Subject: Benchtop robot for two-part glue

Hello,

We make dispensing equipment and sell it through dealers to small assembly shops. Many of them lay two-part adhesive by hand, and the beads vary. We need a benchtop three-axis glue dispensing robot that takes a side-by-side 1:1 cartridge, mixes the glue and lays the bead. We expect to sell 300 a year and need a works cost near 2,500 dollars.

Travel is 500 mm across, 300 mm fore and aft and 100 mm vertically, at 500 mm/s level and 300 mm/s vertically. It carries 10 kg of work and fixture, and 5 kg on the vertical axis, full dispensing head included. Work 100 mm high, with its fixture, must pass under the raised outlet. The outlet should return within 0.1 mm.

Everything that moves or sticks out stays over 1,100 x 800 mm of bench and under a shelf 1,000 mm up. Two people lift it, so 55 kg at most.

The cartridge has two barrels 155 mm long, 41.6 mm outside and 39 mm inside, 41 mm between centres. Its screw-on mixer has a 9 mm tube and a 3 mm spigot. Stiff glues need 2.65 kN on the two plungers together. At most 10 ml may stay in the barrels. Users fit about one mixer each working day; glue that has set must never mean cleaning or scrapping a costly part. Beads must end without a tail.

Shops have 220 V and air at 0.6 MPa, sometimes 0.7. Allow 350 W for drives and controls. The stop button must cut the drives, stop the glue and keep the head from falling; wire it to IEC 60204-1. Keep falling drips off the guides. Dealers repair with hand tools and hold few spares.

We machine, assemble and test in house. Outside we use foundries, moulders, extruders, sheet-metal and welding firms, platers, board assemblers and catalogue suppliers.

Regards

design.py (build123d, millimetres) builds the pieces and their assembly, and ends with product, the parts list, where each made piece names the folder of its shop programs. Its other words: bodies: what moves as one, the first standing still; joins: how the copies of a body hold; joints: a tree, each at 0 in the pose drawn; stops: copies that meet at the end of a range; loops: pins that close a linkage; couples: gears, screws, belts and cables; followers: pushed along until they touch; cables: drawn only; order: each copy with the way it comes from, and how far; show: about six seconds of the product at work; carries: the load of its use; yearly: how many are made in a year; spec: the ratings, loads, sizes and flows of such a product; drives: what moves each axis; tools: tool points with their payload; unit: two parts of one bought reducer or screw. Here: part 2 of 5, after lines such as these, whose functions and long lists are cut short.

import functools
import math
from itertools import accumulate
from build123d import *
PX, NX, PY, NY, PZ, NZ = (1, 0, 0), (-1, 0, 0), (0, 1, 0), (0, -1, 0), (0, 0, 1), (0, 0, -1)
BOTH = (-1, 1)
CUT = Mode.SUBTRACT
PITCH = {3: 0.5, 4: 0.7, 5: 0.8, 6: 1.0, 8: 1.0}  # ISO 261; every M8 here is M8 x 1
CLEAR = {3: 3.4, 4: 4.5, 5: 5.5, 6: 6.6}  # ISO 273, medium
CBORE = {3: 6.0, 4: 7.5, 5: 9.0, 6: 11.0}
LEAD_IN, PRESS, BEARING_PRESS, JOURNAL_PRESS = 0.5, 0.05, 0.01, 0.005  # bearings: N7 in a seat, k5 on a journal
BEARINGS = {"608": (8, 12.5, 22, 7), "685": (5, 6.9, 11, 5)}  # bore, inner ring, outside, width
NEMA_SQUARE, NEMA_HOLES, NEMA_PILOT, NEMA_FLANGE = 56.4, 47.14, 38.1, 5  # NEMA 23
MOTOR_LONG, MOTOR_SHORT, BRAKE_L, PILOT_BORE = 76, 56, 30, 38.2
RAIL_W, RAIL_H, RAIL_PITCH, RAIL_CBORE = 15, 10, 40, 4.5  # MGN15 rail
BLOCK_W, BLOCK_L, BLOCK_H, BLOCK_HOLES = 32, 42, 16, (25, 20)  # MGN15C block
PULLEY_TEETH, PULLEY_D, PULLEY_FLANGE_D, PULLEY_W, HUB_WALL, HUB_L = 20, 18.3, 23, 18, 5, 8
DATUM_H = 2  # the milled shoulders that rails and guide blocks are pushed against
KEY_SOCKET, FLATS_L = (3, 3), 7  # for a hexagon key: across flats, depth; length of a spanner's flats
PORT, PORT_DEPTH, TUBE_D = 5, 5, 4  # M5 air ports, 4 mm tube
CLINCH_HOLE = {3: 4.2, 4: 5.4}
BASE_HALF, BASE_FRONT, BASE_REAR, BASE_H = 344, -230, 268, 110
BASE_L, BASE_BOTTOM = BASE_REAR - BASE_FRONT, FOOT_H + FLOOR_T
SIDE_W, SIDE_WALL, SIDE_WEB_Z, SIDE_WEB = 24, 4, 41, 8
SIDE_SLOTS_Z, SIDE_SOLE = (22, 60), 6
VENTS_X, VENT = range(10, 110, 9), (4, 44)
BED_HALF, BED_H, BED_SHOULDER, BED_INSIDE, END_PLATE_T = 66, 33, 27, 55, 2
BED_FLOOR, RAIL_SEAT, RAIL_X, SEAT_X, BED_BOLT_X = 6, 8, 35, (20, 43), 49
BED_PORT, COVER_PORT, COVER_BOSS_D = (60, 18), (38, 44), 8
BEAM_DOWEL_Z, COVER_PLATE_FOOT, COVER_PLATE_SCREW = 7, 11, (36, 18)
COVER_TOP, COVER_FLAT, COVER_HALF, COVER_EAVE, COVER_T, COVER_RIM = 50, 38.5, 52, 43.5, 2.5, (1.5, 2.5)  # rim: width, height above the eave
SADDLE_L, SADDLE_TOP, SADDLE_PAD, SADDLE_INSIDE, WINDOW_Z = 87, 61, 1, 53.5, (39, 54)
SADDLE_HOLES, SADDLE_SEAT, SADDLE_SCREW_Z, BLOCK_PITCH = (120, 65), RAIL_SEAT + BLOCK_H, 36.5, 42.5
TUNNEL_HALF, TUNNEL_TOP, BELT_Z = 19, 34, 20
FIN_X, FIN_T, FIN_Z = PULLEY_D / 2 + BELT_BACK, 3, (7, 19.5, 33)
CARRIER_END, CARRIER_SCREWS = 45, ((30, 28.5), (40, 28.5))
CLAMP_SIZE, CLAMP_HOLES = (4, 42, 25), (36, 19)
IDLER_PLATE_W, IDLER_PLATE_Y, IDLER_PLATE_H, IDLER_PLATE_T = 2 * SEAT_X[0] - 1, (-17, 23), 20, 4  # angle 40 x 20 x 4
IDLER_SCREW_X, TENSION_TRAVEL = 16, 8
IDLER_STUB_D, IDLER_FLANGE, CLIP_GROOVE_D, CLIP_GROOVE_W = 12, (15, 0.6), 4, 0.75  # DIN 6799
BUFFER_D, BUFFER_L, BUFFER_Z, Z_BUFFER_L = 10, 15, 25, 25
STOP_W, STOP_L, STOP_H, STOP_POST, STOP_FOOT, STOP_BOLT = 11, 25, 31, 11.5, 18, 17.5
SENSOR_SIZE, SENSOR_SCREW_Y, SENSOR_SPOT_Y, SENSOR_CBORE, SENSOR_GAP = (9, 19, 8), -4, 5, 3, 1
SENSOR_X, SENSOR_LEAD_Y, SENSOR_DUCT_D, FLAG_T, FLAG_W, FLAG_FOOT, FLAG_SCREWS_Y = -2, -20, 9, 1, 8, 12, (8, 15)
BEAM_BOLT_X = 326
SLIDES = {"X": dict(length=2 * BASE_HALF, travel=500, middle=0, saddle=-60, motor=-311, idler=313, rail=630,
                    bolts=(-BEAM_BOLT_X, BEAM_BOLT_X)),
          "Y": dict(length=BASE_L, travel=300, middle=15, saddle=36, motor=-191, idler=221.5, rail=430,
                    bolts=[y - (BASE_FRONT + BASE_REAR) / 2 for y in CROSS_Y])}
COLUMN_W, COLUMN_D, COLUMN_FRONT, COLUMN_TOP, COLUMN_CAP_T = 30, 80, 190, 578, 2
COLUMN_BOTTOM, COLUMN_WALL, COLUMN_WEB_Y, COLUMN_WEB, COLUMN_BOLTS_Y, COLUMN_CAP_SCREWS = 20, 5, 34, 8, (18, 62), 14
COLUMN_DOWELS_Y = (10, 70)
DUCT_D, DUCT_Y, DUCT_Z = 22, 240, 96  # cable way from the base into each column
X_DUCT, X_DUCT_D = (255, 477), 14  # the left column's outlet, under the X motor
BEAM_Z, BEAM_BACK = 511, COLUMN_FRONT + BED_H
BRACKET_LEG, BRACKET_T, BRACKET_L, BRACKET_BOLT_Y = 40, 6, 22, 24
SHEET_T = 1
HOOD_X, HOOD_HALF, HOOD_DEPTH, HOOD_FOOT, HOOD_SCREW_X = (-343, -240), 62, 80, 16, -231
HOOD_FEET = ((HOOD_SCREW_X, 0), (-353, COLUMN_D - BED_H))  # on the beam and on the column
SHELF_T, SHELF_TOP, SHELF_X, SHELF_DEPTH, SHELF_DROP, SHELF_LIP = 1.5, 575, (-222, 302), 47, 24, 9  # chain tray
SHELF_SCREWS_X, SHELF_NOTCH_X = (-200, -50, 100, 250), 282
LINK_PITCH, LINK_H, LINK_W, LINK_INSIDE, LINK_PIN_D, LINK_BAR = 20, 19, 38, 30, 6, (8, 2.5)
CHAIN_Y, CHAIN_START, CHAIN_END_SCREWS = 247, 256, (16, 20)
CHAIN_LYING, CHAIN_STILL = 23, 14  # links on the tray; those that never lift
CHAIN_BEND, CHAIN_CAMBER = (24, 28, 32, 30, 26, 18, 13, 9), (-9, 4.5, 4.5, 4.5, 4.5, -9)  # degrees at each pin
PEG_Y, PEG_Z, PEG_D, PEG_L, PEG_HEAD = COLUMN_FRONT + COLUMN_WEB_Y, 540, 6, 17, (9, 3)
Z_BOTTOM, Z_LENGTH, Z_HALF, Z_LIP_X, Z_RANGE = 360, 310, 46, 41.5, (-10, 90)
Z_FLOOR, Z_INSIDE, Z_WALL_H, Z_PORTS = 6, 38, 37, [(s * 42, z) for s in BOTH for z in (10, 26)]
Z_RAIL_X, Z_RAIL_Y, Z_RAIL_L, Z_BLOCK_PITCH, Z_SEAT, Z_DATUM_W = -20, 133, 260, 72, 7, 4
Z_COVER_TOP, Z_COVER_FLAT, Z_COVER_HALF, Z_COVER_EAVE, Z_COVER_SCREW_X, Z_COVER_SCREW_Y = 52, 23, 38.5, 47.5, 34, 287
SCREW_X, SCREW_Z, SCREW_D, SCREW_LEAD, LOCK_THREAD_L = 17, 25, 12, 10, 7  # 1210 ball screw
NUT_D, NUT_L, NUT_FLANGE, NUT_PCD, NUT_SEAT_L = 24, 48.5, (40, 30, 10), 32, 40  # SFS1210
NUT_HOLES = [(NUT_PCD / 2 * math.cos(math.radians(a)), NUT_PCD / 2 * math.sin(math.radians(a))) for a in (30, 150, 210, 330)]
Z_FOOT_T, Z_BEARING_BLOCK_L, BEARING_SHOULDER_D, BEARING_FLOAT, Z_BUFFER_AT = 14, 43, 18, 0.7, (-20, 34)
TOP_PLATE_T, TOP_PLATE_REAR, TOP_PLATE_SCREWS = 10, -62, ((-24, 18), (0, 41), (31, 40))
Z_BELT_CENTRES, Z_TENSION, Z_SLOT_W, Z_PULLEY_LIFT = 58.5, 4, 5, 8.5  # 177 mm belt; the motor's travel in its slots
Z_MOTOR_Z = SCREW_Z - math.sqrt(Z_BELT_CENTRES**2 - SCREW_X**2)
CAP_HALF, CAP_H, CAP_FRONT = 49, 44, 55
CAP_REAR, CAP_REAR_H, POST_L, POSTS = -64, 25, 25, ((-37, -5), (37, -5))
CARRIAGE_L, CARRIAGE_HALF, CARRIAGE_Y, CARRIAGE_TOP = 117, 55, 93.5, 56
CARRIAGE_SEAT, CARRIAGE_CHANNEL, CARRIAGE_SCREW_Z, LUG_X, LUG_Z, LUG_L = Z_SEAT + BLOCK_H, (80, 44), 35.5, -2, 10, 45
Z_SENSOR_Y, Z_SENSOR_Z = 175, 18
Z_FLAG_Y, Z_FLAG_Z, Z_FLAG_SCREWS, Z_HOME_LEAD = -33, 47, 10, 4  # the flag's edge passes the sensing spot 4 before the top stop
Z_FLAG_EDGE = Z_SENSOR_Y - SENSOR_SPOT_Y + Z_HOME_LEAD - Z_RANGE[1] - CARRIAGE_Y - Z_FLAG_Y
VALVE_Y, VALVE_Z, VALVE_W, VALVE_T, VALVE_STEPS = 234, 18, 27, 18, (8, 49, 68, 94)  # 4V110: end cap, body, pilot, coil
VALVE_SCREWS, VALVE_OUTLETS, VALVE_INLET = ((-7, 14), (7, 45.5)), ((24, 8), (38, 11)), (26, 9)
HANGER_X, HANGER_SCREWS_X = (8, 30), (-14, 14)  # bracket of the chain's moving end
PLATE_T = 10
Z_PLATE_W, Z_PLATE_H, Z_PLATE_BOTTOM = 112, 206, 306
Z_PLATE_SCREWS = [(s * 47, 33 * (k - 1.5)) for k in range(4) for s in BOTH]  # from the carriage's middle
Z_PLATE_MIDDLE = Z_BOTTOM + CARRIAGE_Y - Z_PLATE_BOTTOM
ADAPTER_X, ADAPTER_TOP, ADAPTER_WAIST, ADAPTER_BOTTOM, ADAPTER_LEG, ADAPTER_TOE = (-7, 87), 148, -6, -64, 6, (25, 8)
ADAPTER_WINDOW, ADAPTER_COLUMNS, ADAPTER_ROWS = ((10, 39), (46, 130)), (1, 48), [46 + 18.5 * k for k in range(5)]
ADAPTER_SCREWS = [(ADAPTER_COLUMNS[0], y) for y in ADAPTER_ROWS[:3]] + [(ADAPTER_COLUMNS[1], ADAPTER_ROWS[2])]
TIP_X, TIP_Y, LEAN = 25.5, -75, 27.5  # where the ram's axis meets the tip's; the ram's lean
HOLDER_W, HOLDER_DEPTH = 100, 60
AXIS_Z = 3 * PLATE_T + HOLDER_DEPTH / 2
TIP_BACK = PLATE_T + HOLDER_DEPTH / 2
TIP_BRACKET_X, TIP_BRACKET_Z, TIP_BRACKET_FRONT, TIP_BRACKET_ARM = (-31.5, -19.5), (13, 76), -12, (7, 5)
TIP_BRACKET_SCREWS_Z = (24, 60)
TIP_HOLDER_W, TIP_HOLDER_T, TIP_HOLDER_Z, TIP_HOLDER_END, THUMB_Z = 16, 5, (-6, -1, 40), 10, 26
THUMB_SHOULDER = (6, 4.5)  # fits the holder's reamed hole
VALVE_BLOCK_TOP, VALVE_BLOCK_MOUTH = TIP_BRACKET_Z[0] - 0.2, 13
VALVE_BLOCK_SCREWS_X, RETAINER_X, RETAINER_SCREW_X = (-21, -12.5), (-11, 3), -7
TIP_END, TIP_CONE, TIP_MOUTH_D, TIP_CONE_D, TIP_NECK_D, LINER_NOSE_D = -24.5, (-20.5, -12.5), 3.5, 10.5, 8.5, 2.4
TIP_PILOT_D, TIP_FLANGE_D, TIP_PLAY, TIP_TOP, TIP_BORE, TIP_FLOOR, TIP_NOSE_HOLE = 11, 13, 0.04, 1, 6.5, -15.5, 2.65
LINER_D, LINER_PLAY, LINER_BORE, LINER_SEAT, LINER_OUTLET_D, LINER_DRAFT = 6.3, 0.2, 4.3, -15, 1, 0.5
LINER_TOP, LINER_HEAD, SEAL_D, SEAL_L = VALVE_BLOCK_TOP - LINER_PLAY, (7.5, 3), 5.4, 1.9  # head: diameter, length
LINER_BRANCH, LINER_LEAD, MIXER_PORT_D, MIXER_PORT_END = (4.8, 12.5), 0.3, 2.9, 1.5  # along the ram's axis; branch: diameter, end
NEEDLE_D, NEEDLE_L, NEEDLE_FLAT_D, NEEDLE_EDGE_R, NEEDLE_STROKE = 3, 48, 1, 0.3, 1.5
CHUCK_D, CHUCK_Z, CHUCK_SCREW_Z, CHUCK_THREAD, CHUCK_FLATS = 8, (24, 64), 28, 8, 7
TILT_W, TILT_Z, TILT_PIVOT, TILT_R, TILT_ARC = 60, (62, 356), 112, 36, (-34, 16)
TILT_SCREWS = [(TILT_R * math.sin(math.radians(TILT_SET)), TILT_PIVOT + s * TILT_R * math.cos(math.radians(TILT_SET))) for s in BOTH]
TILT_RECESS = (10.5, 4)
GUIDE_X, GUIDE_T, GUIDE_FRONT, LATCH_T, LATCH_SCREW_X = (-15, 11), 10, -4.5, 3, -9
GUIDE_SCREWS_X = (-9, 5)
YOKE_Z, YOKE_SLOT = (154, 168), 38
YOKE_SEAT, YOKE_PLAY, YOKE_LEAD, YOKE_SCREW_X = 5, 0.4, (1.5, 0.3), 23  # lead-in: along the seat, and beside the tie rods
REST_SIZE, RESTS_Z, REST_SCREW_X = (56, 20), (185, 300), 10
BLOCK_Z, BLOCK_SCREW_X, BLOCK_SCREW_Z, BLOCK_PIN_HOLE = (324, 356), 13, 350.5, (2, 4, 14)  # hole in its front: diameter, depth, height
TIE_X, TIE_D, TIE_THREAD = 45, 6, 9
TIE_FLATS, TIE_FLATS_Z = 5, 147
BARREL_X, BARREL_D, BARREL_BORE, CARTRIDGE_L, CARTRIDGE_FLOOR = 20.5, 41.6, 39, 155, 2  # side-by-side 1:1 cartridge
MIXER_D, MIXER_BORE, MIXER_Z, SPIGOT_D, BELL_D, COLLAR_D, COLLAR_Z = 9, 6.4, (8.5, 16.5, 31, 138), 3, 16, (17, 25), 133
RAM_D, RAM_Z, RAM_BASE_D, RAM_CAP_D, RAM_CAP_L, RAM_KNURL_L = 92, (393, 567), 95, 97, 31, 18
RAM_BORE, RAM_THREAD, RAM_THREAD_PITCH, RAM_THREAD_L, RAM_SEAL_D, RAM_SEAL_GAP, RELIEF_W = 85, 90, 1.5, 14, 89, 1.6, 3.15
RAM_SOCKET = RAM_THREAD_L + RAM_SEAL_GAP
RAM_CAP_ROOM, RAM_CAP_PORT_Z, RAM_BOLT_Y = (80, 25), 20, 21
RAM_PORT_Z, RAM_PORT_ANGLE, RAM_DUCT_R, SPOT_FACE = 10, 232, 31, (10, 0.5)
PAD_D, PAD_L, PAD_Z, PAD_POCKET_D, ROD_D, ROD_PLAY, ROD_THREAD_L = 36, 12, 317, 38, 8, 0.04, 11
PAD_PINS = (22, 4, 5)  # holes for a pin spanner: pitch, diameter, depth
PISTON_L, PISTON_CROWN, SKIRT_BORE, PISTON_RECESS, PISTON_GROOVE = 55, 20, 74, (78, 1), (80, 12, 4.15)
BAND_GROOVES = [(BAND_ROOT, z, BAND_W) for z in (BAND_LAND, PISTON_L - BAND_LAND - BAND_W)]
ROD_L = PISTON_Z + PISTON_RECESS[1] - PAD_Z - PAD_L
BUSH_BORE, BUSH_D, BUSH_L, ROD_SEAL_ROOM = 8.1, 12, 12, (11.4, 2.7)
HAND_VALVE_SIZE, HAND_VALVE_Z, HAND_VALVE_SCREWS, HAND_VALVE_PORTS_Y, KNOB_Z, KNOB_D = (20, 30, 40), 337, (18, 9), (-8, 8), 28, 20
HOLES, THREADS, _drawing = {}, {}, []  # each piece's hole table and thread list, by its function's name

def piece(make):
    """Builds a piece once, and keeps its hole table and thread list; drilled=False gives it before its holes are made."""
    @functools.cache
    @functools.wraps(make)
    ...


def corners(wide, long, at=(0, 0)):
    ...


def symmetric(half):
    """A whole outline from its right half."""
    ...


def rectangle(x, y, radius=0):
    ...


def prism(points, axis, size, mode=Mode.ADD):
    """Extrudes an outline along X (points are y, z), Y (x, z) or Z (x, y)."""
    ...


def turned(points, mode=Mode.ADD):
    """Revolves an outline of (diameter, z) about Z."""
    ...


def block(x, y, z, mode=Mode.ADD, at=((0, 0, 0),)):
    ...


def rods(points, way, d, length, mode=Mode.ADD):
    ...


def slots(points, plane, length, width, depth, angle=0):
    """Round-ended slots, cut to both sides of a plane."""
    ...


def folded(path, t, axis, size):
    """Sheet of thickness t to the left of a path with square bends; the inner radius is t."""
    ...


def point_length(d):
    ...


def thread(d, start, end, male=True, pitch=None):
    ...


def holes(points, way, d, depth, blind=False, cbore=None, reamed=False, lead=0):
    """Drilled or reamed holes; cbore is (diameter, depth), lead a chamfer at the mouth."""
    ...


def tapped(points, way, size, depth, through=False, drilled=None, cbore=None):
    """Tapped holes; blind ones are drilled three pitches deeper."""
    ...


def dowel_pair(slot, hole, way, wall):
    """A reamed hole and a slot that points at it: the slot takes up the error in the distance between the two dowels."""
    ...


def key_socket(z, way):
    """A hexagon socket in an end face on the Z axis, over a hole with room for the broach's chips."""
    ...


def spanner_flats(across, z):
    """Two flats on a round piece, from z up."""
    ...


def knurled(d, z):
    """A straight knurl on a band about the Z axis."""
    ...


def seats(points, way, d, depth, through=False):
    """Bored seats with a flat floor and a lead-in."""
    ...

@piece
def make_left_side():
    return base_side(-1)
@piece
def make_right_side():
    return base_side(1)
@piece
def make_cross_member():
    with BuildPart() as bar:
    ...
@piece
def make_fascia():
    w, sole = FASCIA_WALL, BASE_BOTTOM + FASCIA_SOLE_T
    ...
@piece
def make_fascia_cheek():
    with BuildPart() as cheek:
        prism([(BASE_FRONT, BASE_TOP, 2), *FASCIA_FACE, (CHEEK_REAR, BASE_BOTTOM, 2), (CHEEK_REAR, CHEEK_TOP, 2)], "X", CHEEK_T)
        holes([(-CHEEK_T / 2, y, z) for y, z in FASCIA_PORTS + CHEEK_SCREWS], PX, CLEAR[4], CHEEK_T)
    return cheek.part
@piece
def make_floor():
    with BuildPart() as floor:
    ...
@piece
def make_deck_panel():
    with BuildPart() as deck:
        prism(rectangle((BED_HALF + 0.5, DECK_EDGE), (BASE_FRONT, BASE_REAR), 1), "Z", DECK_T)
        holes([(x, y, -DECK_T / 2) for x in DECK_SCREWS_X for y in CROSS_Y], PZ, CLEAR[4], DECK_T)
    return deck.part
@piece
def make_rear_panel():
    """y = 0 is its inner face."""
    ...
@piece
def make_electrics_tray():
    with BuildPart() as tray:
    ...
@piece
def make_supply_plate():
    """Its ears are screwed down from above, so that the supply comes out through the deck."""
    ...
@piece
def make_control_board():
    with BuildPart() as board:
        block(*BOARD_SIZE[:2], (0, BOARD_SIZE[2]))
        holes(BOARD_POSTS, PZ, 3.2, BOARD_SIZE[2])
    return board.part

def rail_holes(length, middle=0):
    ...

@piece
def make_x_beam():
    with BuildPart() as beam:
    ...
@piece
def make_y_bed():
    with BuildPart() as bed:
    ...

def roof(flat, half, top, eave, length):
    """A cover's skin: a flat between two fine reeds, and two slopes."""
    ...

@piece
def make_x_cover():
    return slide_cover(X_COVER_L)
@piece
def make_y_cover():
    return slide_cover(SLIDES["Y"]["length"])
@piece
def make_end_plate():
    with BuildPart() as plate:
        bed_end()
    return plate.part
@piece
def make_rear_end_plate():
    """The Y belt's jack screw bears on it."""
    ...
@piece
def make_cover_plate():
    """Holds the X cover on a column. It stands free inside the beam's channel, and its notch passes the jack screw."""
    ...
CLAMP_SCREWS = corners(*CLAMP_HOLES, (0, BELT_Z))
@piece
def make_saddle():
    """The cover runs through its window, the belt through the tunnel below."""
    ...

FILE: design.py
@piece
def make_belt_carrier():
    """Screwed to the saddle's end: it draws out with the belt, and the saddle stays on its rails."""
    (bottom, neck, top), end = FIN_Z, SADDLE_L / 2
    with BuildPart() as carrier:
        folded([(FIN_X + FIN_T, 0), (FIN_X + FIN_T, end), (CARRIER_END, end)], FIN_T, "Z", (neck, top))
        prism(rectangle(CLAMP_SIZE[1] + 2, (bottom, top), 1), "X", (FIN_X, FIN_X + FIN_T))
        holes([(FIN_X, y, z) for y, z in CLAMP_SCREWS], PX, CLEAR[3], FIN_T)
        holes([(x, end, z) for x, z in CARRIER_SCREWS], PY, CLEAR[4], FIN_T)
    return carrier.part


@piece
def make_stop_block():
    """Holds a buffer end-on to the saddle; y = 0 is its face."""
    with BuildPart() as stop:
        prism([(0, 0), (STOP_L, 0), (STOP_L, STOP_FOOT), (STOP_POST, STOP_FOOT), (STOP_POST, STOP_H), (0, STOP_H)], "X", STOP_W)
        holes([(0, STOP_BOLT, STOP_FOOT)], NZ, CLEAR[6], STOP_FOOT)
        tapped([(0, 0, BUFFER_Z)], PY, 4, STOP_POST, through=True)
    return stop.part


@piece
def make_idler_plate():
    """A jack screw in line with the belt draws it along its slots by the upright leg."""
    end = IDLER_PLATE_Y[1]
    with BuildPart() as plate:
        block(IDLER_PLATE_W, IDLER_PLATE_Y, (0, IDLER_PLATE_T))
        block(IDLER_PLATE_W, (end - IDLER_PLATE_T, end), (0, IDLER_PLATE_H))
        slots([(s * IDLER_SCREW_X, 0) for s in BOTH], Plane.XY, TENSION_TRAVEL + CLEAR[4], CLEAR[4], IDLER_PLATE_T, 90)
        holes([(0, 0, IDLER_PLATE_T)], NZ, IDLER_STUB_D, IDLER_PLATE_T, reamed=True)
        tapped([(0, end, BELT_Z - BED_FLOOR)], NY, 4, IDLER_PLATE_T, through=True)
    return plate.part


IDLER_SEAT = BELT_Z - PULLEY_W / 2 - BED_FLOOR
IDLER_CLIP = IDLER_SEAT + PULLEY_W + 0.1


@piece
def make_idler_pin():
    stub, (journal, collar, *_), top = IDLER_STUB_D + PRESS, BEARINGS["685"], IDLER_CLIP + 2.5
    flange, shoulder = IDLER_FLANGE[0], IDLER_PLATE_T + IDLER_FLANGE[1]
    with BuildPart() as pin:
        turned([(0, 0), (stub - 0.6, 0), (stub, LEAD_IN), (stub, IDLER_PLATE_T), (flange, IDLER_PLATE_T), (flange, shoulder), (collar, shoulder),
                (collar, IDLER_SEAT), (journal, IDLER_SEAT), (journal, top - LEAD_IN), (journal - 2 * LEAD_IN, top), (0, top)])
        turned(rectangle((CLIP_GROOVE_D, collar), (IDLER_CLIP, IDLER_CLIP + CLIP_GROOVE_W)), CUT)
    return pin.part


@piece
def make_home_flag():
    drop = BED_FLOOR + SENSOR_SIZE[2] + SENSOR_GAP - TUNNEL_TOP
    with BuildPart() as flag:
        folded([(-FLAG_FOOT, drop), (FLAG_T, drop), (FLAG_T, -FLAG_T), (FLAG_SCREWS_Y[1] + 5, -FLAG_T)], FLAG_T, "X", FLAG_W)
        holes([(0, y, 0) for y in FLAG_SCREWS_Y], NZ, CLEAR[3], FLAG_T)
    return flag.part


# ---------------------------------------------------------------- Portal

COLUMN_BOLTS = [(y, BASE_BOTTOM + z) for y in COLUMN_BOLTS_Y for z in SIDE_SLOTS_Z]
BRACKET_BOLTS = [(BED_H + BRACKET_BOLT_Y, BEAM_Z + s * BED_BOLT_X) for s in BOTH]
BEAM_BOLTS = [(BED_H - BED_PORT[1], BEAM_Z + s * BED_PORT[0]) for s in BOTH]
BEAM_DOWELS = [(BED_H - BEAM_DOWEL_Z, z) for _, z in BEAM_BOLTS]
COLUMN_DOWELS = [(y, BASE_BOTTOM + SIDE_WEB_Z) for y in COLUMN_DOWELS_Y]
COVER_PLATE_BOLTS = [(BED_H - COVER_PLATE_SCREW[1], BEAM_Z + s * COVER_PLATE_SCREW[0]) for s in BOTH]
JACK_BOLT = (BED_H - BELT_Z, BEAM_Z)


def column(hand):
    """Two-cell profile; x runs outward from its inner face. Bolts pass the outer wall and bear on the inner one."""
    with BuildPart() as post:
        prism(rectangle((0, hand * COLUMN_W), (0, COLUMN_D), 1.5), "Z", (COLUMN_BOTTOM, COLUMN_TOP))
        for cell in ((COLUMN_WALL, COLUMN_WEB_Y - COLUMN_WEB / 2), (COLUMN_WEB_Y + COLUMN_WEB / 2, COLUMN_D - COLUMN_WALL)):
            prism(rectangle((hand * COLUMN_WALL, hand * (COLUMN_W - COLUMN_WALL)), cell, 1), "Z", (COLUMN_BOTTOM, COLUMN_TOP), CUT)
        for bolts, size in ((COLUMN_BOLTS + BRACKET_BOLTS, 6), (BEAM_BOLTS, 5), (COVER_PLATE_BOLTS + [JACK_BOLT] * (hand > 0), 4)):
            holes([(0, y, z) for y, z in bolts], (hand, 0, 0), CLEAR[size], COLUMN_WALL)
            holes([(hand * COLUMN_W, y, z) for y, z in bolts], (-hand, 0, 0), CBORE[size], COLUMN_WALL)
        for dowels in (COLUMN_DOWELS, BEAM_DOWELS):
            dowel_pair(*[(0, y, z) for y, z in dowels], (hand, 0, 0), COLUMN_WALL)
        for (y, z), d in (((DUCT_Y, DUCT_Z), DUCT_D), ((DUCT_Y, BEAM_Z), DUCT_D) if hand > 0 else (X_DUCT, X_DUCT_D)):
            holes([(0, y - COLUMN_FRONT, z)], (hand, 0, 0), d, COLUMN_WALL)
        if hand > 0:
            tapped([(COLUMN_W, COLUMN_WEB_Y, PEG_Z)], NX, 5, 10)
        else:
            tapped([(HOOD_FEET[1][0] + BASE_HALF, COLUMN_D, z) for _, z in BRACKET_BOLTS], NY, 4, COLUMN_WALL, through=True)
        tapped([(hand * (COLUMN_W + s * COLUMN_CAP_SCREWS) / 2, COLUMN_WEB_Y, COLUMN_TOP) for s in BOTH], NZ, 4, 10)
    return post.part


@piece
def make_left_column():
    return column(-1)


@piece
def make_right_column():
    return column(1)


@piece
def make_column_cap():
    with BuildPart() as cap:
        prism(rectangle(COLUMN_W, (0, COLUMN_D), 1.5), "Z", (0, COLUMN_CAP_T))
        holes([(s * COLUMN_CAP_SCREWS / 2, COLUMN_WEB_Y) for s in BOTH], PZ, CLEAR[4], COLUMN_CAP_T)
    return cap.part


@piece
def make_corner_bracket():
    with BuildPart() as bracket:
        block((0, BRACKET_LEG), (0, BRACKET_T), BRACKET_L)
        block((0, BRACKET_T), (0, BRACKET_LEG), BRACKET_L)
        tapped([(BASE_HALF - BEAM_BOLT_X, 0, 0)], PY, 6, BRACKET_T, through=True)
        tapped([(0, BRACKET_BOLT_Y, 0)], PX, 6, BRACKET_T, through=True)
    return bracket.part


@piece
def make_motor_hood():
    """Covers the X motor; y = 0 lies on the beam's back."""
    t, (left, right), rear = SHEET_T, HOOD_X, HOOD_FEET[1][1] + SHEET_T
    with BuildPart() as hood:
        folded([(t, -HOOD_HALF), (HOOD_DEPTH, -HOOD_HALF), (HOOD_DEPTH, HOOD_HALF), (t, HOOD_HALF)], t, "X", (left + 2.5 * t, right - 2.5 * t))
        folded([(right + HOOD_FOOT, t), (right, t), (right, HOOD_DEPTH), (left, HOOD_DEPTH), (left, rear), (left - HOOD_FOOT, rear)],
               t, "Z", 2 * HOOD_HALF - 5 * t)
        slots([((left + right) / 2, 2 * VENT[0] * k) for k in range(-4, 5)], Plane.XZ.offset(-HOOD_DEPTH), VENT[1], VENT[0], t)
        holes([(x, y, s * BED_BOLT_X) for x, y in HOOD_FEET for s in BOTH], PY, CLEAR[4], t)
    return hood.part


def chain_bends(shift=0):
    """The angle at each pin of the drag chain, when its loop has rolled on by so many links."""
    return [0] * (CHAIN_LYING - shift) + list(CHAIN_BEND) + [0] * shift + list(CHAIN_CAMBER)


CHAIN_HEADINGS = [180 - turn for turn in accumulate(chain_bends())]
CHAIN_PINS = list(accumulate([Vector(math.cos(math.radians(h)), 0, math.sin(math.radians(h))) * LINK_PITCH for h in CHAIN_HEADINGS[:-1]],
                             initial=Vector(CHAIN_START, CHAIN_Y, SHELF_TOP + LINK_H / 2)))
Z_BACK = BEAM_BACK - SADDLE_TOP
HANGER_AT = Vector(SLIDES["X"]["saddle"], Z_BACK - TOP_PLATE_REAR, Z_BOTTOM + Z_LENGTH + TOP_PLATE_T / 2)


def chain_fixings(end, z=0):
    """The two screws of an end link, z above its underside."""
    return [CHAIN_PINS[end] + (CHAIN_END_SCREWS[0], s * CHAIN_END_SCREWS[1] / 2, z - LINK_H / 2) for s in BOTH]


@piece
def make_chain_tray():
    """y = 0 lies on the beam's back, z = 0 under the chain."""
    t, middle = SHELF_T, CHAIN_Y - BEAM_BACK
    with BuildPart() as tray:
        folded([(t, -SHELF_DROP), (t, -t), (SHELF_DEPTH, -t), (SHELF_DEPTH, SHELF_LIP)], t, "X", SHELF_X)
        prism(rectangle((SHELF_NOTCH_X, SHELF_X[1] + 5), (middle - LINK_INSIDE / 2, middle + LINK_INSIDE / 2), 2), "Z", (-t, 0), CUT)
        holes([(x, 0, BEAM_Z + BED_BOLT_X - SHELF_TOP) for x in SHELF_SCREWS_X], PY, CLEAR[4], t)
        holes([p - (0, BEAM_BACK, SHELF_TOP) for p in chain_fixings(0)], NZ, CLINCH_HOLE[3], t)
    return tray.part


@piece
def make_chain_bracket():
    t, pin = SHELF_T, CHAIN_PINS[-1] - HANGER_AT
    shelf = pin.Z - LINK_H / 2
    with BuildPart() as bracket:
        folded([(0, TOP_PLATE_T / 2), (0, shelf - t), (pin.Y + LINK_W / 2, shelf - t)], t, "X", HANGER_X)
        block((HANGER_SCREWS_X[0] - 6, HANGER_X[1]), (0, t), TOP_PLATE_T)
        holes([(x, 0, 0) for x in HANGER_SCREWS_X], PY, CLEAR[4], t)
        holes([p - HANGER_AT for p in chain_fixings(-1)], NZ, CLINCH_HOLE[3], t)
    return bracket.part


def stud_end(size, length, z=0, way=1):
    """Outline of a threaded end, from the relief at its shoulder to the axis."""
    root = size - 1.4 * PITCH[size]
    lead = (size - root) / 2
    thread(size, (0, 0, z + way * 2), (0, 0, z + way * length))
    return [(root, z), (root, z + way * 2), (size, z + way * 2), (size, z + way * (length - lead)), (root, z + way * length), (0, z + way * length)]


@piece
def make_pendant_peg():
    head_d, head_l = PEG_HEAD
    with BuildPart() as peg:
        turned([(0, PEG_L + head_l), (head_d - 2 * LEAD_IN, PEG_L + head_l), (head_d, PEG_L + head_l - LEAD_IN), (head_d, PEG_L), (PEG_D, PEG_L),
                (PEG_D, 0), *stud_end(5, 8, way=-1)])
        key_socket(PEG_L + head_l, -1)
    return peg.part


# ---------------------------------------------------------------- Z slide

Z_MOUNTS = corners(SADDLE_HOLES[1], SADDLE_HOLES[0], (0, BEAM_Z - Z_BOTTOM))
Z_DOWELS = [(0, BEAM_Z - Z_BOTTOM + s * SADDLE_HOLES[0] / 2) for s in BOTH]
Z_MOTOR_SCREWS = corners(NEMA_HOLES, NEMA_HOLES, (0, Z_MOTOR_Z))
Z_SLOPE = (Z_COVER_TOP - Z_COVER_EAVE) / (Z_COVER_HALF - Z_COVER_FLAT)
Z_COVER_T = COVER_T / math.hypot(1, Z_SLOPE)
CARRIAGE_SCREWS = [p for s in BOTH for p in corners(*BLOCK_HOLES, (Z_RAIL_X, s * Z_BLOCK_PITCH / 2))]


def slope_screw(side, y, sunk=0):
    """Place and way of a screw that stands square on a slope of the Z cover."""
    way = Vector(-side * Z_SLOPE, 0, -1).normalized()
    return [Vector(side * Z_COVER_SCREW_X, y, Z_COVER_TOP - (Z_COVER_SCREW_X - Z_COVER_FLAT) * Z_SLOPE) + way * sunk], way


def under_cover(x):
    """The right half of the outline that the Z cover lies on, from x inward."""
    return [(x, Z_COVER_TOP - COVER_T - (x - Z_COVER_FLAT) * Z_SLOPE, 1), (Z_COVER_FLAT, Z_COVER_TOP - COVER_T)]

@piece
def make_z_housing():
    lip, datum = Z_LIP_X - Z_INSIDE, Z_RAIL_X + RAIL_W / 2
    half = [(Z_HALF, 0, 1), (Z_HALF, Z_WALL_H, 2), (Z_LIP_X, Z_WALL_H, 0.5), (Z_LIP_X, Z_WALL_H - 2.5), (Z_INSIDE, Z_WALL_H - 2.5 - lip), (Z_INSIDE, Z_FLOOR, 0.5)]
    with BuildPart() as housing:
        prism(symmetric(half), "Y", (0, Z_LENGTH))
        block((datum - RAIL_W, datum), (0, Z_LENGTH), (0, Z_SEAT))
        block((datum, datum + Z_DATUM_W), (0, Z_LENGTH), (0, Z_SEAT + DATUM_H))
        dowel_pair(*[(*p, Z_FLOOR) for p in Z_DOWELS], NZ, Z_FLOOR)
        holes([(x, y, Z_FLOOR) for x, y in Z_MOUNTS], NZ, CLEAR[5], Z_FLOOR)
        tapped([(Z_RAIL_X, y, Z_SEAT) for y in rail_holes(Z_RAIL_L, Z_RAIL_Y)], NZ, 3, Z_SEAT, through=True)
        for y, way in ((0, PY), (Z_LENGTH, NY)):
            tapped([(x, y, z) for x, z in Z_PORTS], way, 4, 13)
        tapped([(-Z_HALF, Z_SENSOR_Y - SENSOR_SCREW_Y, Z_SENSOR_Z)], PX, 3, Z_HALF - Z_INSIDE, through=True)
        tapped([(Z_HALF, VALVE_Y + y, VALVE_Z - x) for x, y in VALVE_SCREWS], NX, 3, Z_HALF - Z_INSIDE, through=True)
    return housing.part


@piece
def make_z_cover():
    with BuildPart() as cover:
        roof(Z_COVER_FLAT, Z_COVER_HALF, Z_COVER_TOP, Z_COVER_EAVE, (-Z_FOOT_T, Z_LENGTH - 0.5))
        for s in BOTH:
            for y in (-Z_FOOT_T / 2, Z_COVER_SCREW_Y):
                holes(*slope_screw(s, y), CLEAR[3], Z_COVER_T)
    return cover.part


@piece
def make_z_foot():
    *_, outside, width = BEARINGS["608"]
    with BuildPart() as foot:
        prism(symmetric([(Z_HALF, 0, 1), *under_cover(Z_HALF)]), "Y", (-Z_FOOT_T, 0))
        holes([(SCREW_X, 0, SCREW_Z)], NY, BEARING_SHOULDER_D, Z_FOOT_T)
        seats([(SCREW_X, 0, SCREW_Z)], NY, outside, width + BEARING_FLOAT)  # 608 bearing; it floats, to take up the housing's length
        holes([(x, 0, z) for x, z in Z_PORTS], NY, CLEAR[4], Z_FOOT_T)
        tapped([(Z_BUFFER_AT[0], 0, Z_BUFFER_AT[1])], NY, 4, 8)
        for s in BOTH:
            tapped(*slope_screw(s, -Z_FOOT_T / 2, Z_COVER_T), 3, 7)
    return foot.part


@piece
def make_z_bearing_block():
    *_, outside, width = BEARINGS["608"]
    with BuildPart() as housing:
        prism(symmetric([(Z_INSIDE - 0.3, Z_SEAT + DATUM_H + 0.5, 1), *under_cover(Z_INSIDE - 0.3)]), "Y", (-Z_BEARING_BLOCK_L, 0))
        holes([(SCREW_X, 0, SCREW_Z)], NY, BEARING_SHOULDER_D, Z_BEARING_BLOCK_L)
        seats([(SCREW_X, 0, SCREW_Z)], NY, outside, 2 * width)  # two 608 bearings
        tapped([(x, 0, z) for x, z in TOP_PLATE_SCREWS], NY, 4, 12)
        tapped([(Z_BUFFER_AT[0], -Z_BEARING_BLOCK_L, Z_BUFFER_AT[1])], PY, 4, 8)
        for s in BOTH:
            tapped(*slope_screw(s, Z_COVER_SCREW_Y - Z_LENGTH, Z_COVER_T), 3, 7)
    return housing.part


@piece
def make_z_top_plate():
    with BuildPart() as plate:
        prism(rectangle(2 * Z_HALF, (TOP_PLATE_REAR, Z_COVER_TOP), 2), "Y", (0, TOP_PLATE_T))
        holes([(SCREW_X, 0, SCREW_Z)], PY, BEARING_SHOULDER_D, TOP_PLATE_T)
        for points, width in (([(0, Z_MOTOR_Z)], PILOT_BORE), (Z_MOTOR_SCREWS, Z_SLOT_W)):  # NEMA 23; the motor slides back to tension the belt
            slots(points, Plane.XZ, width + Z_TENSION, width, TOP_PLATE_T, 90)
        holes([(x, 0, z) for x, z in (*Z_PORTS, *TOP_PLATE_SCREWS)], PY, CLEAR[4], TOP_PLATE_T)
        tapped([(x, 0, z) for x, z in POSTS], PY, 4, TOP_PLATE_T, through=True)
        tapped([(x, TOP_PLATE_T / 2, TOP_PLATE_REAR) for x in HANGER_SCREWS_X], PZ, 4, 8)
    return plate.part


@piece
def make_z_carriage():
    """Its ears reach round the cover to the Z plate; the lug takes the ball nut."""
    end, body, (channel_w, channel_z) = -CARRIAGE_L / 2, Z_INSIDE - 1, CARRIAGE_CHANNEL
    with BuildPart() as carriage:
        prism(symmetric([(body, CARRIAGE_SEAT), (body, Z_WALL_H + 1), (CARRIAGE_HALF, Z_WALL_H + 1), (CARRIAGE_HALF, CARRIAGE_TOP),
                         (channel_w / 2, CARRIAGE_TOP), (channel_w / 2, channel_z)]), "Y", CARRIAGE_L)
        block((LUG_X, body), (end, end + LUG_L), (LUG_Z, CARRIAGE_SEAT))
        block((Z_RAIL_X + BLOCK_W / 2, SCREW_X), CARRIAGE_L, (CARRIAGE_SEAT - DATUM_H, CARRIAGE_SEAT))
        trough = rectangle((SCREW_X - SCREW_D - 3, SCREW_X + SCREW_D + 3), (end + LUG_L, CARRIAGE_L), 8)
        prism(trough, "Z", (CARRIAGE_SEAT - DATUM_H, SCREW_Z + SCREW_D - 2), CUT)
        holes([(SCREW_X, end, SCREW_Z)], PY, SCREW_D + 2, LUG_L)
        seats([(SCREW_X, end, SCREW_Z)], PY, NUT_D, NUT_SEAT_L)
        tapped([(SCREW_X + x, end, SCREW_Z + z) for x, z in NUT_HOLES], PY, 4, 12)
        holes([(x, y, channel_z) for x, y in CARRIAGE_SCREWS], NZ, CLEAR[3], channel_z - CARRIAGE_SEAT, cbore=(CBORE[3], channel_z - CARRIAGE_SCREW_Z))
        tapped([(x, y, CARRIAGE_TOP) for x, y in Z_PLATE_SCREWS], NZ, 5, 13)
        tapped([(-CARRIAGE_HALF, Z_FLAG_Y + s * Z_FLAG_SCREWS / 2, Z_FLAG_Z) for s in BOTH], PX, 3, 7)
    return carriage.part


@piece
def make_z_flag():
    with BuildPart() as flag:
        prism(rectangle((-Z_FLAG_SCREWS, Z_FLAG_EDGE), (Z_SENSOR_Z - 6, Z_FLAG_Z + 6), 2), "X", (-FLAG_T, 0))
        holes([(0, s * Z_FLAG_SCREWS / 2, Z_FLAG_Z) for s in BOTH], NX, CLEAR[3], FLAG_T)
    return flag.part


@piece
def make_z_cap():
    """A folded box over the Z belt; z = 0 is its top, y = 0 the housing's back."""
    t = SHEET_T
    with BuildPart() as cap:
        folded([(CAP_HALF, -CAP_H), (CAP_HALF, 0), (-CAP_HALF, 0), (-CAP_HALF, -CAP_H)], t, "Y", (2.5 * t - CAP_FRONT, -2.5 * t - CAP_REAR))
        folded([(-CAP_REAR, -CAP_REAR_H), (-CAP_REAR, 0), (-CAP_FRONT, 0), (-CAP_FRONT, -CAP_H)], t, "X", 2 * CAP_HALF - 5 * t)
        block(2 * CAP_HALF - 2.6 * t, (-CAP_FRONT, t - CAP_FRONT), (-CAP_H, -3 * t))
        holes([(x, -z, 0) for x, z in POSTS], NZ, CLEAR[4], t)
    return cap.part


# ---------------------------------------------------------------- Head

TIP_IN_HEAD = Plane((TIP_X, TIP_Y, AXIS_Z), PX, PY).location
RAM_IN_HEAD = TIP_IN_HEAD * Rot(0, LEAN, 0)
TILT_FIXINGS = [*TILT_SCREWS, (0, TILT_PIVOT)]
TIP_BRACKET_MIDDLE = sum(TIP_BRACKET_X) / 2
RAM_WAY = Vector(math.sin(math.radians(LEAN)), 0, math.cos(math.radians(LEAN)))
RAM_PORT_WAY = Vector(math.cos(math.radians(RAM_PORT_ANGLE)), math.sin(math.radians(RAM_PORT_ANGLE)), 0)
BACK = HOLDER_DEPTH / 2


def spot(frame, point):
    """Where a point of a frame lies."""
    return (frame * Pos(Vector(point))).position


@piece
def make_z_plate():
    with BuildPart() as plate:
        prism(rectangle(Z_PLATE_W, (0, Z_PLATE_H), 2), "Z", (0, PLATE_T))
        holes([(x, Z_PLATE_MIDDLE + y, PLATE_T) for x, y in Z_PLATE_SCREWS], NZ, CLEAR[5], PLATE_T, cbore=(CBORE[5], 5))
        tapped([(x, y, PLATE_T) for x, y in ADAPTER_SCREWS], NZ, 5, PLATE_T, through=True)
    return plate.part


@piece
def make_adapter_plate():
    """Two columns of holes set the head's height; the leg carries the cut-off valve."""
    (left, right), (toe_x, toe_h) = ADAPTER_X, ADAPTER_TOE
    knee = ADAPTER_BOTTOM + 2 * toe_h
    with BuildPart() as plate:
        prism([(left, ADAPTER_BOTTOM, 1), (toe_x, ADAPTER_BOTTOM, 1), (toe_x, ADAPTER_BOTTOM + toe_h, 1), (ADAPTER_LEG, ADAPTER_BOTTOM + toe_h, 3.5),
               (ADAPTER_LEG, knee, 6), (ADAPTER_LEG + (ADAPTER_WAIST - knee) * math.tan(math.radians(LEAN)), ADAPTER_WAIST, 6),
               (right, ADAPTER_WAIST, 1), (right, ADAPTER_TOP, 1), (left, ADAPTER_TOP, 1)], "Z", (0, PLATE_T))
        prism(rectangle(*ADAPTER_WINDOW, 4), "Z", (0, PLATE_T), CUT)
        holes([(x, y, PLATE_T) for x in ADAPTER_COLUMNS for y in ADAPTER_ROWS], NZ, CLEAR[5], PLATE_T, cbore=(CBORE[5], 5))
        tapped([(*tuple(spot(RAM_IN_HEAD, (x, 0, z)))[:2], PLATE_T) for x, z in TILT_FIXINGS], NZ, 5, PLATE_T, through=True)
        holes([(TIP_X + TIP_BRACKET_MIDDLE, TIP_Y + z, PLATE_T) for z in TIP_BRACKET_SCREWS_Z], NZ, CLEAR[4], PLATE_T)
    return plate.part


@piece
def make_tilt_plate():
    """Carries the ram; two curved slots about a pivot screw aim the mixer at its port. y = 0 is its front."""
    with BuildPart() as plate:
        block(TILT_W, (0, PLATE_T), TILT_Z)
        for width, depth in (TILT_RECESS, (CLEAR[5], PLATE_T)):
            with BuildSketch(Plane.XZ):
                for s in BOTH:
                    with BuildLine(mode=Mode.PRIVATE):
                        arc = CenterArc((0, TILT_PIVOT), TILT_R, s * (90 - TILT_ARC[s > 0]), TILT_ARC[1] - TILT_ARC[0])
                    SlotArc(arc, width)
            extrude(amount=depth, dir=PY, mode=CUT)
        holes([(0, 0, TILT_PIVOT)], PY, CLEAR[5], PLATE_T, cbore=TILT_RECESS)
        tapped([(s * BLOCK_SCREW_X, 0, BLOCK_SCREW_Z) for s in BOTH], PY, 4, PLATE_T, through=True)
        tapped([(s * REST_SCREW_X, 0, z) for s in BOTH for z in RESTS_Z], PY, 4, PLATE_T, through=True)
        holes([(s * YOKE_SCREW_X, PLATE_T, sum(YOKE_Z) / 2 - 1) for s in BOTH], NY, CLEAR[4], PLATE_T, cbore=(CBORE[4], 5))
        holes([(x, PLATE_T, TILT_Z[0] + GUIDE_T / 2) for x in GUIDE_SCREWS_X], NY, CLEAR[3], PLATE_T, cbore=(CBORE[3], 4))
    return plate.part


SEAT_D = BARREL_D + YOKE_PLAY


@piece
def make_back_rest():
    """The cartridge is pushed back against two of these, which line it up with its seat and the pads."""
    with BuildPart() as rest:
        block(REST_SIZE[0], (SEAT_D / 2, BACK), REST_SIZE[1])
        holes([(s * REST_SCREW_X, SEAT_D / 2, 0) for s in BOTH], PY, CLEAR[4], BACK - SEAT_D / 2, cbore=(CBORE[4], 5))
    return rest.part


@piece
def make_ram_block():
    high = BLOCK_Z[1] - BLOCK_Z[0]
    with BuildPart() as head:
        prism(rectangle(HOLDER_W, HOLDER_DEPTH, 4), "Z", (0, high))
        seats([(s * BARREL_X, 0, 0) for s in BOTH], PZ, PAD_POCKET_D, PAD_L)
        holes([(s * BARREL_X, 0, 0) for s in BOTH], PZ, ROD_D + 0.5, high)
        holes([(0, s * RAM_BOLT_Y, 0) for s in BOTH], PZ, CLEAR[6], high, cbore=(CBORE[6], 14))
        tapped([(s * TIE_X, 0, 0) for s in BOTH], PZ, 5, TIE_THREAD + 2)
        holes([(TIE_X, -BACK, BLOCK_PIN_HOLE[2])], PY, *BLOCK_PIN_HOLE[:2], blind=True)
        for side, d, cbore in ((-1, CLEAR[4], (CBORE[4], 4)), (1, CLEAR[5], None)):
            holes([(s * BLOCK_SCREW_X, side * BACK, BLOCK_SCREW_Z - BLOCK_Z[0]) for s in BOTH], (0, -side, 0), d, BACK + 1, side > 0, cbore)
        tapped([(HOLDER_W / 2, s * HAND_VALVE_SCREWS[0] / 2, HAND_VALVE_Z + HAND_VALVE_SCREWS[1] - BLOCK_Z[0]) for s in BOTH], NX, 3, 7)
    return head.part


@piece
def make_yoke():
    """The cartridge's neck enters the slot from the front, and its barrels drop into one long seat."""
    high, (lead, end_lead) = YOKE_Z[1] - YOKE_Z[0], YOKE_LEAD
    with BuildPart() as yoke:
        prism(rectangle(HOLDER_W, HOLDER_DEPTH, 1), "Z", (0, high))
        slots([(0, -BACK)], Plane.XY, HOLDER_DEPTH + YOKE_SLOT, YOKE_SLOT, high, 90)
        slots([(0, 0)], Plane.XY.offset(high), 2 * BARREL_X + SEAT_D, SEAT_D, YOKE_SEAT)
        if _drawing[-1]:
            with BuildSketch(Plane.XY.offset(high)):
                SlotOverall(2 * (BARREL_X + end_lead) + SEAT_D, SEAT_D + 2 * lead)
            extrude(amount=-2 * lead, taper=45, mode=CUT)
        holes([(s * TIE_X, 0, 0) for s in BOTH], PZ, CLEAR[4], high, cbore=(CBORE[4], 4))
        tapped([(s * YOKE_SCREW_X, BACK, high / 2 - 1) for s in BOTH], NY, 4, 9)
    return yoke.part


@piece
def make_tie_rod():
    length = BLOCK_Z[0] - YOKE_Z[1]
    with BuildPart() as rod:
        turned([(0, 0), (TIE_D, 0), (TIE_D, length), *stud_end(5, TIE_THREAD, length)])
        tapped([(0, 0, 0)], PZ, 4, 8)
        spanner_flats(TIE_FLATS, TIE_FLATS_Z)
    return rod.part


@piece
def make_mixer_guide():
    with BuildPart() as guide:
        prism(rectangle(GUIDE_X, (GUIDE_FRONT, BACK), 1), "Z", (0, GUIDE_T))
        slots([(0, -MIXER_D)], Plane.XY, 3 * MIXER_D + 0.2, MIXER_D + 0.2, GUIDE_T, 90)
        prism(symmetric([(MIXER_D / 2 + 1.1, GUIDE_FRONT), (MIXER_D / 2 - 0.4, GUIDE_FRONT + 3)]), "Z", (0, GUIDE_T), CUT)  # lead-in
        tapped([(LATCH_SCREW_X, GUIDE_FRONT, GUIDE_T / 2)], PY, 4, 9)
        tapped([(x, BACK, GUIDE_T / 2) for x in GUIDE_SCREWS_X], NY, 3, 8)
    return guide.part


@piece
def make_mixer_keeper():
    with BuildPart() as keeper:
        prism(rectangle(GUIDE_X, (0, GUIDE_T), 1), "Y", (-LATCH_T, 0))
        holes([(LATCH_SCREW_X, 0, GUIDE_T / 2)], NY, CLEAR[4], LATCH_T)
    return keeper.part


def ram_socket(mouth, way):
    """Outline of the threaded socket that takes an end of the barrel, from its mouth to the seat that keeps the O-ring under the barrel."""
    floor, seat, relief = (mouth + way * deep for deep in (RAM_SOCKET, RAM_THREAD_L, RAM_THREAD_L - RELIEF_W))
    thread(RAM_THREAD, (0, 0, mouth), (0, 0, relief), False, RAM_THREAD_PITCH)
    return [(RAM_THREAD, mouth), (RAM_THREAD, relief), (RAM_THREAD + 0.4, relief), (RAM_THREAD + 0.4, seat), (RAM_SEAL_D, seat), (RAM_SEAL_D, floor)]


@piece
def make_ram_base():
    high = RAM_Z[0] - BLOCK_Z[1]
    floor, glands = high - RAM_SOCKET, [(s * BARREL_X, 0, 0) for s in BOTH]
    with BuildPart() as base:
        turned([(0, 0), (RAM_BASE_D - 2, 0), (RAM_BASE_D, 1), (RAM_BASE_D, RAM_KNURL_L), (RAM_BASE_D - 1, RAM_KNURL_L + 0.5), (RAM_BASE_D - 1, high),
                *ram_socket(high, -1), (0, floor)])
        knurled(RAM_BASE_D, (0, RAM_KNURL_L + 0.5))
        holes(glands, PZ, ROD_D + 0.3, floor, cbore=(ROD_SEAL_ROOM[0], BUSH_L + ROD_SEAL_ROOM[1]))
        seats(glands, PZ, BUSH_D, BUSH_L)
        tapped([(0, s * RAM_BOLT_Y, 0) for s in BOTH], PZ, 6, 14)
        tapped([RAM_PORT_WAY * RAM_BASE_D / 2 + (0, 0, RAM_PORT_Z)], -RAM_PORT_WAY, PORT, PORT_DEPTH + 1,
               drilled=RAM_BASE_D / 2 - RAM_DUCT_R + 2, cbore=SPOT_FACE)
        holes([RAM_PORT_WAY * RAM_DUCT_R + (0, 0, floor)], NZ, 3, floor - RAM_PORT_Z, blind=True)
    return base.part


@piece
def make_ram_barrel():
    shoulder, root = (RAM_Z[1] - RAM_Z[0]) / 2, RAM_THREAD - 2
    end = shoulder + RAM_THREAD_L
    half = [(RAM_D, shoulder), (root, shoulder), (root, shoulder + RELIEF_W), (RAM_THREAD, shoulder + RELIEF_W), (RAM_THREAD, end - 0.8),
            (RAM_THREAD - 1.6, end), (RAM_BORE + 1, end), (RAM_BORE, end - 1.5)]
    with BuildPart() as barrel:
        turned(half + [(d, -z) for d, z in reversed(half)])
        for s in BOTH:
            thread(RAM_THREAD, (0, 0, s * (shoulder + RELIEF_W)), (0, 0, s * end), pitch=RAM_THREAD_PITCH)
    return barrel.part


@piece
def make_ram_cap():
    room_d, room_l = RAM_CAP_ROOM
    plain = RAM_CAP_L - RAM_KNURL_L
    with BuildPart() as cap:
        turned([(0, RAM_CAP_L), (RAM_CAP_D, RAM_CAP_L, 2), (RAM_CAP_D, plain), (RAM_CAP_D - 1, plain - 0.5), (RAM_CAP_D - 1, LEAD_IN), (RAM_CAP_D - 2, 0),
                *ram_socket(0, 1), (room_d, RAM_SOCKET), (room_d, room_l), (0, room_l)])
        knurled(RAM_CAP_D, (plain - 0.5, RAM_CAP_L))
        tapped([(0, RAM_CAP_D / 2, RAM_CAP_PORT_Z)], NY, PORT, (RAM_CAP_D - room_d) / 2 + 0.5, through=True, cbore=SPOT_FACE)
    return cap.part


@piece
def make_ram_piston():
    """A guide band at each end keeps it square when one side of the cartridge pushes back harder than the other."""
    d, (recess_d, recess) = RAM_BORE - 0.4, PISTON_RECESS
    with BuildPart() as piston:
        turned([(0, recess), (recess_d, recess), (recess_d, 0), (d - 2 * LEAD_IN, 0), (d, LEAD_IN), (d, PISTON_L - LEAD_IN), (d - 2 * LEAD_IN, PISTON_L),
                (SKIRT_BORE, PISTON_L), (SKIRT_BORE, PISTON_CROWN, 2), (0, PISTON_CROWN)])
        for root, z, width in (PISTON_GROOVE, *BAND_GROOVES):
            turned(rectangle((root, RAM_BORE), (z, z + width)), CUT)
        tapped([(s * BARREL_X, 0, recess) for s in BOTH], PZ, 6, ROD_THREAD_L + 1.5)
    return piston.part


@piece
def make_push_rod():
    """A key in its lower end drives it into the piston, and holds it while the pad is turned."""
    with BuildPart() as rod:
        turned([*stud_end(6, ROD_THREAD_L, way=-1)[::-1], (ROD_D - 0.6, 0), (ROD_D - ROD_PLAY, 0.8), (ROD_D - ROD_PLAY, ROD_L - 0.8), (ROD_D - 0.6, ROD_L),
                *stud_end(6, ROD_THREAD_L, ROD_L)])
        key_socket(-ROD_THREAD_L, 1)
    return rod.part


@piece
def make_push_pad():
    with BuildPart() as pad:
        turned([(0, 0), (PAD_D - 2, 0), (PAD_D, 1), (PAD_D, PAD_L), (0, PAD_L)])
        tapped([(0, 0, 0)], PZ, 6, PAD_L, through=True)
        holes([(0, s * PAD_PINS[0] / 2, 0) for s in BOTH], PZ, *PAD_PINS[1:], blind=True)
    return pad.part


@piece
def make_rod_bush():
    with BuildPart() as bush:
        turned([(BUSH_BORE, 0), (BUSH_D + PRESS, 0), (BUSH_D + PRESS, BUSH_L - LEAD_IN), (BUSH_D - 0.5, BUSH_L), (BUSH_BORE, BUSH_L)])
    return bush.part


@piece
def make_tip_bracket():
    """Holds the pen cylinder over the tip; the tip holder lies in the groove on its left."""
    (left, right), (bottom, top), (arm_end, arm_t) = TIP_BRACKET_X, TIP_BRACKET_Z, TIP_BRACKET_ARM
    with BuildPart() as bracket:
        prism([(left, bottom), (right, bottom), (right, top - arm_t), (arm_end, top - arm_t), (arm_end, top), (left, top)], "Y", (TIP_BRACKET_FRONT, TIP_BACK))
        block((left, left + TIP_HOLDER_T), TIP_HOLDER_W + 0.1, TIP_BRACKET_Z, CUT)
        prism([(arm_end, TIP_BACK), (arm_end - PLATE_T, TIP_BACK), (arm_end, TIP_BACK - 2 * PLATE_T)], "Z", TIP_BRACKET_Z, CUT)  # clears the tilt plate
        tapped([(0, 0, top)], NZ, 8, arm_t, through=True)
        tapped([(left + TIP_HOLDER_T, 0, THUMB_Z)], PX, 5, right - left - TIP_HOLDER_T, through=True)
        tapped([(TIP_BRACKET_MIDDLE, TIP_BACK, z) for z in TIP_BRACKET_SCREWS_Z], NY, 4, 12)
    return bracket.part


@piece
def make_tip_holder():
    """Pushed up its groove until the valve block meets the bracket; the thumb screw's shoulder then pins it at its height."""
    left, (sole, seat, top) = TIP_BRACKET_X[0], TIP_HOLDER_Z
    with BuildPart() as holder:
        prism([(left, sole), (TIP_HOLDER_END, sole), (TIP_HOLDER_END, seat), (left + TIP_HOLDER_T, seat), (left + TIP_HOLDER_T, top), (left, top)],
              "Y", TIP_HOLDER_W)
        holes([(left, 0, THUMB_Z)], PX, THUMB_SHOULDER[0], TIP_HOLDER_T, reamed=True, lead=LEAD_IN)
        holes([(0, 0, sole)], PZ, TIP_PILOT_D, seat - sole, reamed=True)
        holes([(x, 0, sole) for x in VALVE_BLOCK_SCREWS_X], PZ, CLEAR[3], seat - sole, cbore=(CBORE[3], 3))
    return holder.part

@piece
def make_valve_block():
    """It clamps the tip's flange to the holder, and stays dry. The liner drops in through its keyhole, whose slot turns the branch to the mixer."""
    left, bottom, mouth, fall = TIP_BRACKET_X[0] + TIP_HOLDER_T + 0.2, TIP_HOLDER_Z[1], RAM_WAY * VALVE_BLOCK_MOUTH, math.tan(math.radians(LEAN))
    slot_w, slot_end = LINER_BRANCH[0] + LINER_PLAY, RAM_WAY.X * LINER_BRANCH[1]
    with BuildPart() as body:
        prism([(left, bottom), (TIP_HOLDER_END, bottom), (TIP_HOLDER_END, mouth.Z - (TIP_HOLDER_END - mouth.X) * fall),
               (mouth.X - (VALVE_BLOCK_TOP - mouth.Z) / fall, VALVE_BLOCK_TOP), (left, VALVE_BLOCK_TOP)], "Y", TIP_HOLDER_W)
        seats([(0, 0, bottom)], PZ, TIP_FLANGE_D, TIP_TOP - bottom)
        rods([(0, 0, bottom)], PZ, LINER_HEAD[0] + LINER_PLAY, VALVE_BLOCK_TOP - bottom, CUT)
        slots([(slot_end / 2, 0)], Plane.XY, slot_end + slot_w, slot_w, VALVE_BLOCK_TOP)
        tapped([(RETAINER_SCREW_X, 0, VALVE_BLOCK_TOP)], NZ, 3, 7)
        tapped([(x, 0, bottom) for x in VALVE_BLOCK_SCREWS_X], PZ, 3, 7.5)
    return body.part


@piece
def make_seal_retainer():
    with BuildPart() as plate:
        prism(rectangle(RETAINER_X, 8, 1), "Z", (0, SHEET_T))
        holes([(0, 0)], PZ, NEEDLE_D + 0.6, SHEET_T)
        holes([(RETAINER_SCREW_X, 0)], PZ, CLEAR[3], SHEET_T)
    return plate.part


@piece
def make_tip():
    """A dry sleeve that drops through the holder and hangs on its flange. Its floor backs the liner's seat, and its mouth steadies the liner's nose."""
    (sole, seat, _), pilot, flange, (mouth, rim) = TIP_HOLDER_Z, TIP_PILOT_D - TIP_PLAY, TIP_FLANGE_D - TIP_PLAY, TIP_CONE
    with BuildPart() as tip:
        turned([(0, mouth), (TIP_MOUTH_D, mouth), (TIP_CONE_D, rim - 1), (TIP_CONE_D, rim), (TIP_NECK_D, rim),
                (TIP_NECK_D, sole), (TIP_CONE_D, sole), (pilot, sole + LEAD_IN), (pilot, seat), (flange, seat), (flange, TIP_TOP), (0, TIP_TOP)])
        holes([(0, 0, TIP_TOP)], NZ, TIP_BORE, TIP_TOP - TIP_FLOOR, blind=True, lead=LEAD_IN)
        holes([(0, 0, mouth)], PZ, TIP_NOSE_HOLE, TIP_FLOOR - mouth)
    return tip.part


def drafted(d, length):
    """A drafted diameter, so far on toward its wide end."""
    return d + 2 * length * math.tan(math.radians(LINER_DRAFT))


LINER_THROAT_D = drafted(LINER_OUTLET_D, LINER_SEAT - TIP_END)
SEAL_FLOOR = LINER_TOP - SEAL_L
NEEDLE_POINT = point_length(NEEDLE_D - NEEDLE_FLAT_D)
NEEDLE_END = LINER_SEAT - point_length(LINER_BORE - NEEDLE_FLAT_D) + NEEDLE_STROKE
# The liner's hollow, from below: outlet, conical seat, bore and the seal's room
LINER_HOLLOW = [(0, TIP_END), (LINER_OUTLET_D, TIP_END), (LINER_THROAT_D, LINER_SEAT - point_length(LINER_BORE - LINER_THROAT_D)), (LINER_BORE, LINER_SEAT),
                (drafted(LINER_BORE, SEAL_FLOOR - LINER_SEAT), SEAL_FLOOR), (SEAL_D, SEAL_FLOOR), (SEAL_D, LINER_TOP - LINER_LEAD),
                (SEAL_D + LINER_LEAD, LINER_TOP), (0, LINER_TOP)]


@piece
def make_valve_liner():
    """It holds all the mixed glue from the mixer to the outlet, and is thrown away with the mixer, the needle and the needle's O-ring."""
    (head_d, head_l), root = LINER_HEAD, drafted(LINER_NOSE_D, TIP_FLOOR - TIP_END)
    with BuildPart() as liner:
        turned([(0, TIP_END), (LINER_NOSE_D, TIP_END), *[(d, TIP_FLOOR - point_length(TIP_BORE - d)) for d in (root, LINER_D)],
                (LINER_D, LINER_TOP - head_l - 1), (head_d, LINER_TOP - head_l), (head_d, LINER_TOP), (0, LINER_TOP)])
        rods([(0, 0, 0)], RAM_WAY, *LINER_BRANCH)
        turned(LINER_HOLLOW, CUT)
        holes([RAM_WAY * LINER_BRANCH[1]], -RAM_WAY, MIXER_PORT_D, LINER_BRANCH[1] - MIXER_PORT_END, blind=True, lead=LINER_LEAD)  # grips the mixer's spigot
    return liner.part


@piece
def make_needle():
    """Thrown away with the liner. Both ends have the seat's cone and a round edge to enter the O-ring, so it goes in either way up."""
    with BuildPart() as needle:
        turned([(0, 0), (NEEDLE_FLAT_D, 0), (NEEDLE_D, NEEDLE_POINT, NEEDLE_EDGE_R), (NEEDLE_D, NEEDLE_L - NEEDLE_POINT, NEEDLE_EDGE_R),
                (NEEDLE_FLAT_D, NEEDLE_L), (0, NEEDLE_L)])
    return needle.part


@piece
def make_needle_holder():
    """The needle stands on the floor of its hole. Turning the holder on the cylinder's rod sets the needle's lift."""
    bottom, top = CHUCK_Z
    with BuildPart() as holder:
        rods([(0, 0, bottom)], PZ, CHUCK_D, top - bottom)
        chamfer(holder.edges().filter_by(GeomType.CIRCLE), LEAD_IN)
        tapped([(0, 0, top)], NZ, 4, CHUCK_THREAD + 1.5)
        holes([(0, 0, bottom)], PZ, NEEDLE_D + 0.1, NEEDLE_END + NEEDLE_L - NEEDLE_POINT - bottom, blind=True, lead=LEAD_IN)
        spanner_flats(CHUCK_FLATS, top - FLATS_L)
        tapped([(0, -CHUCK_D / 2, CHUCK_SCREW_Z)], PY, 3, CHUCK_D, through=True)
    return holder.part
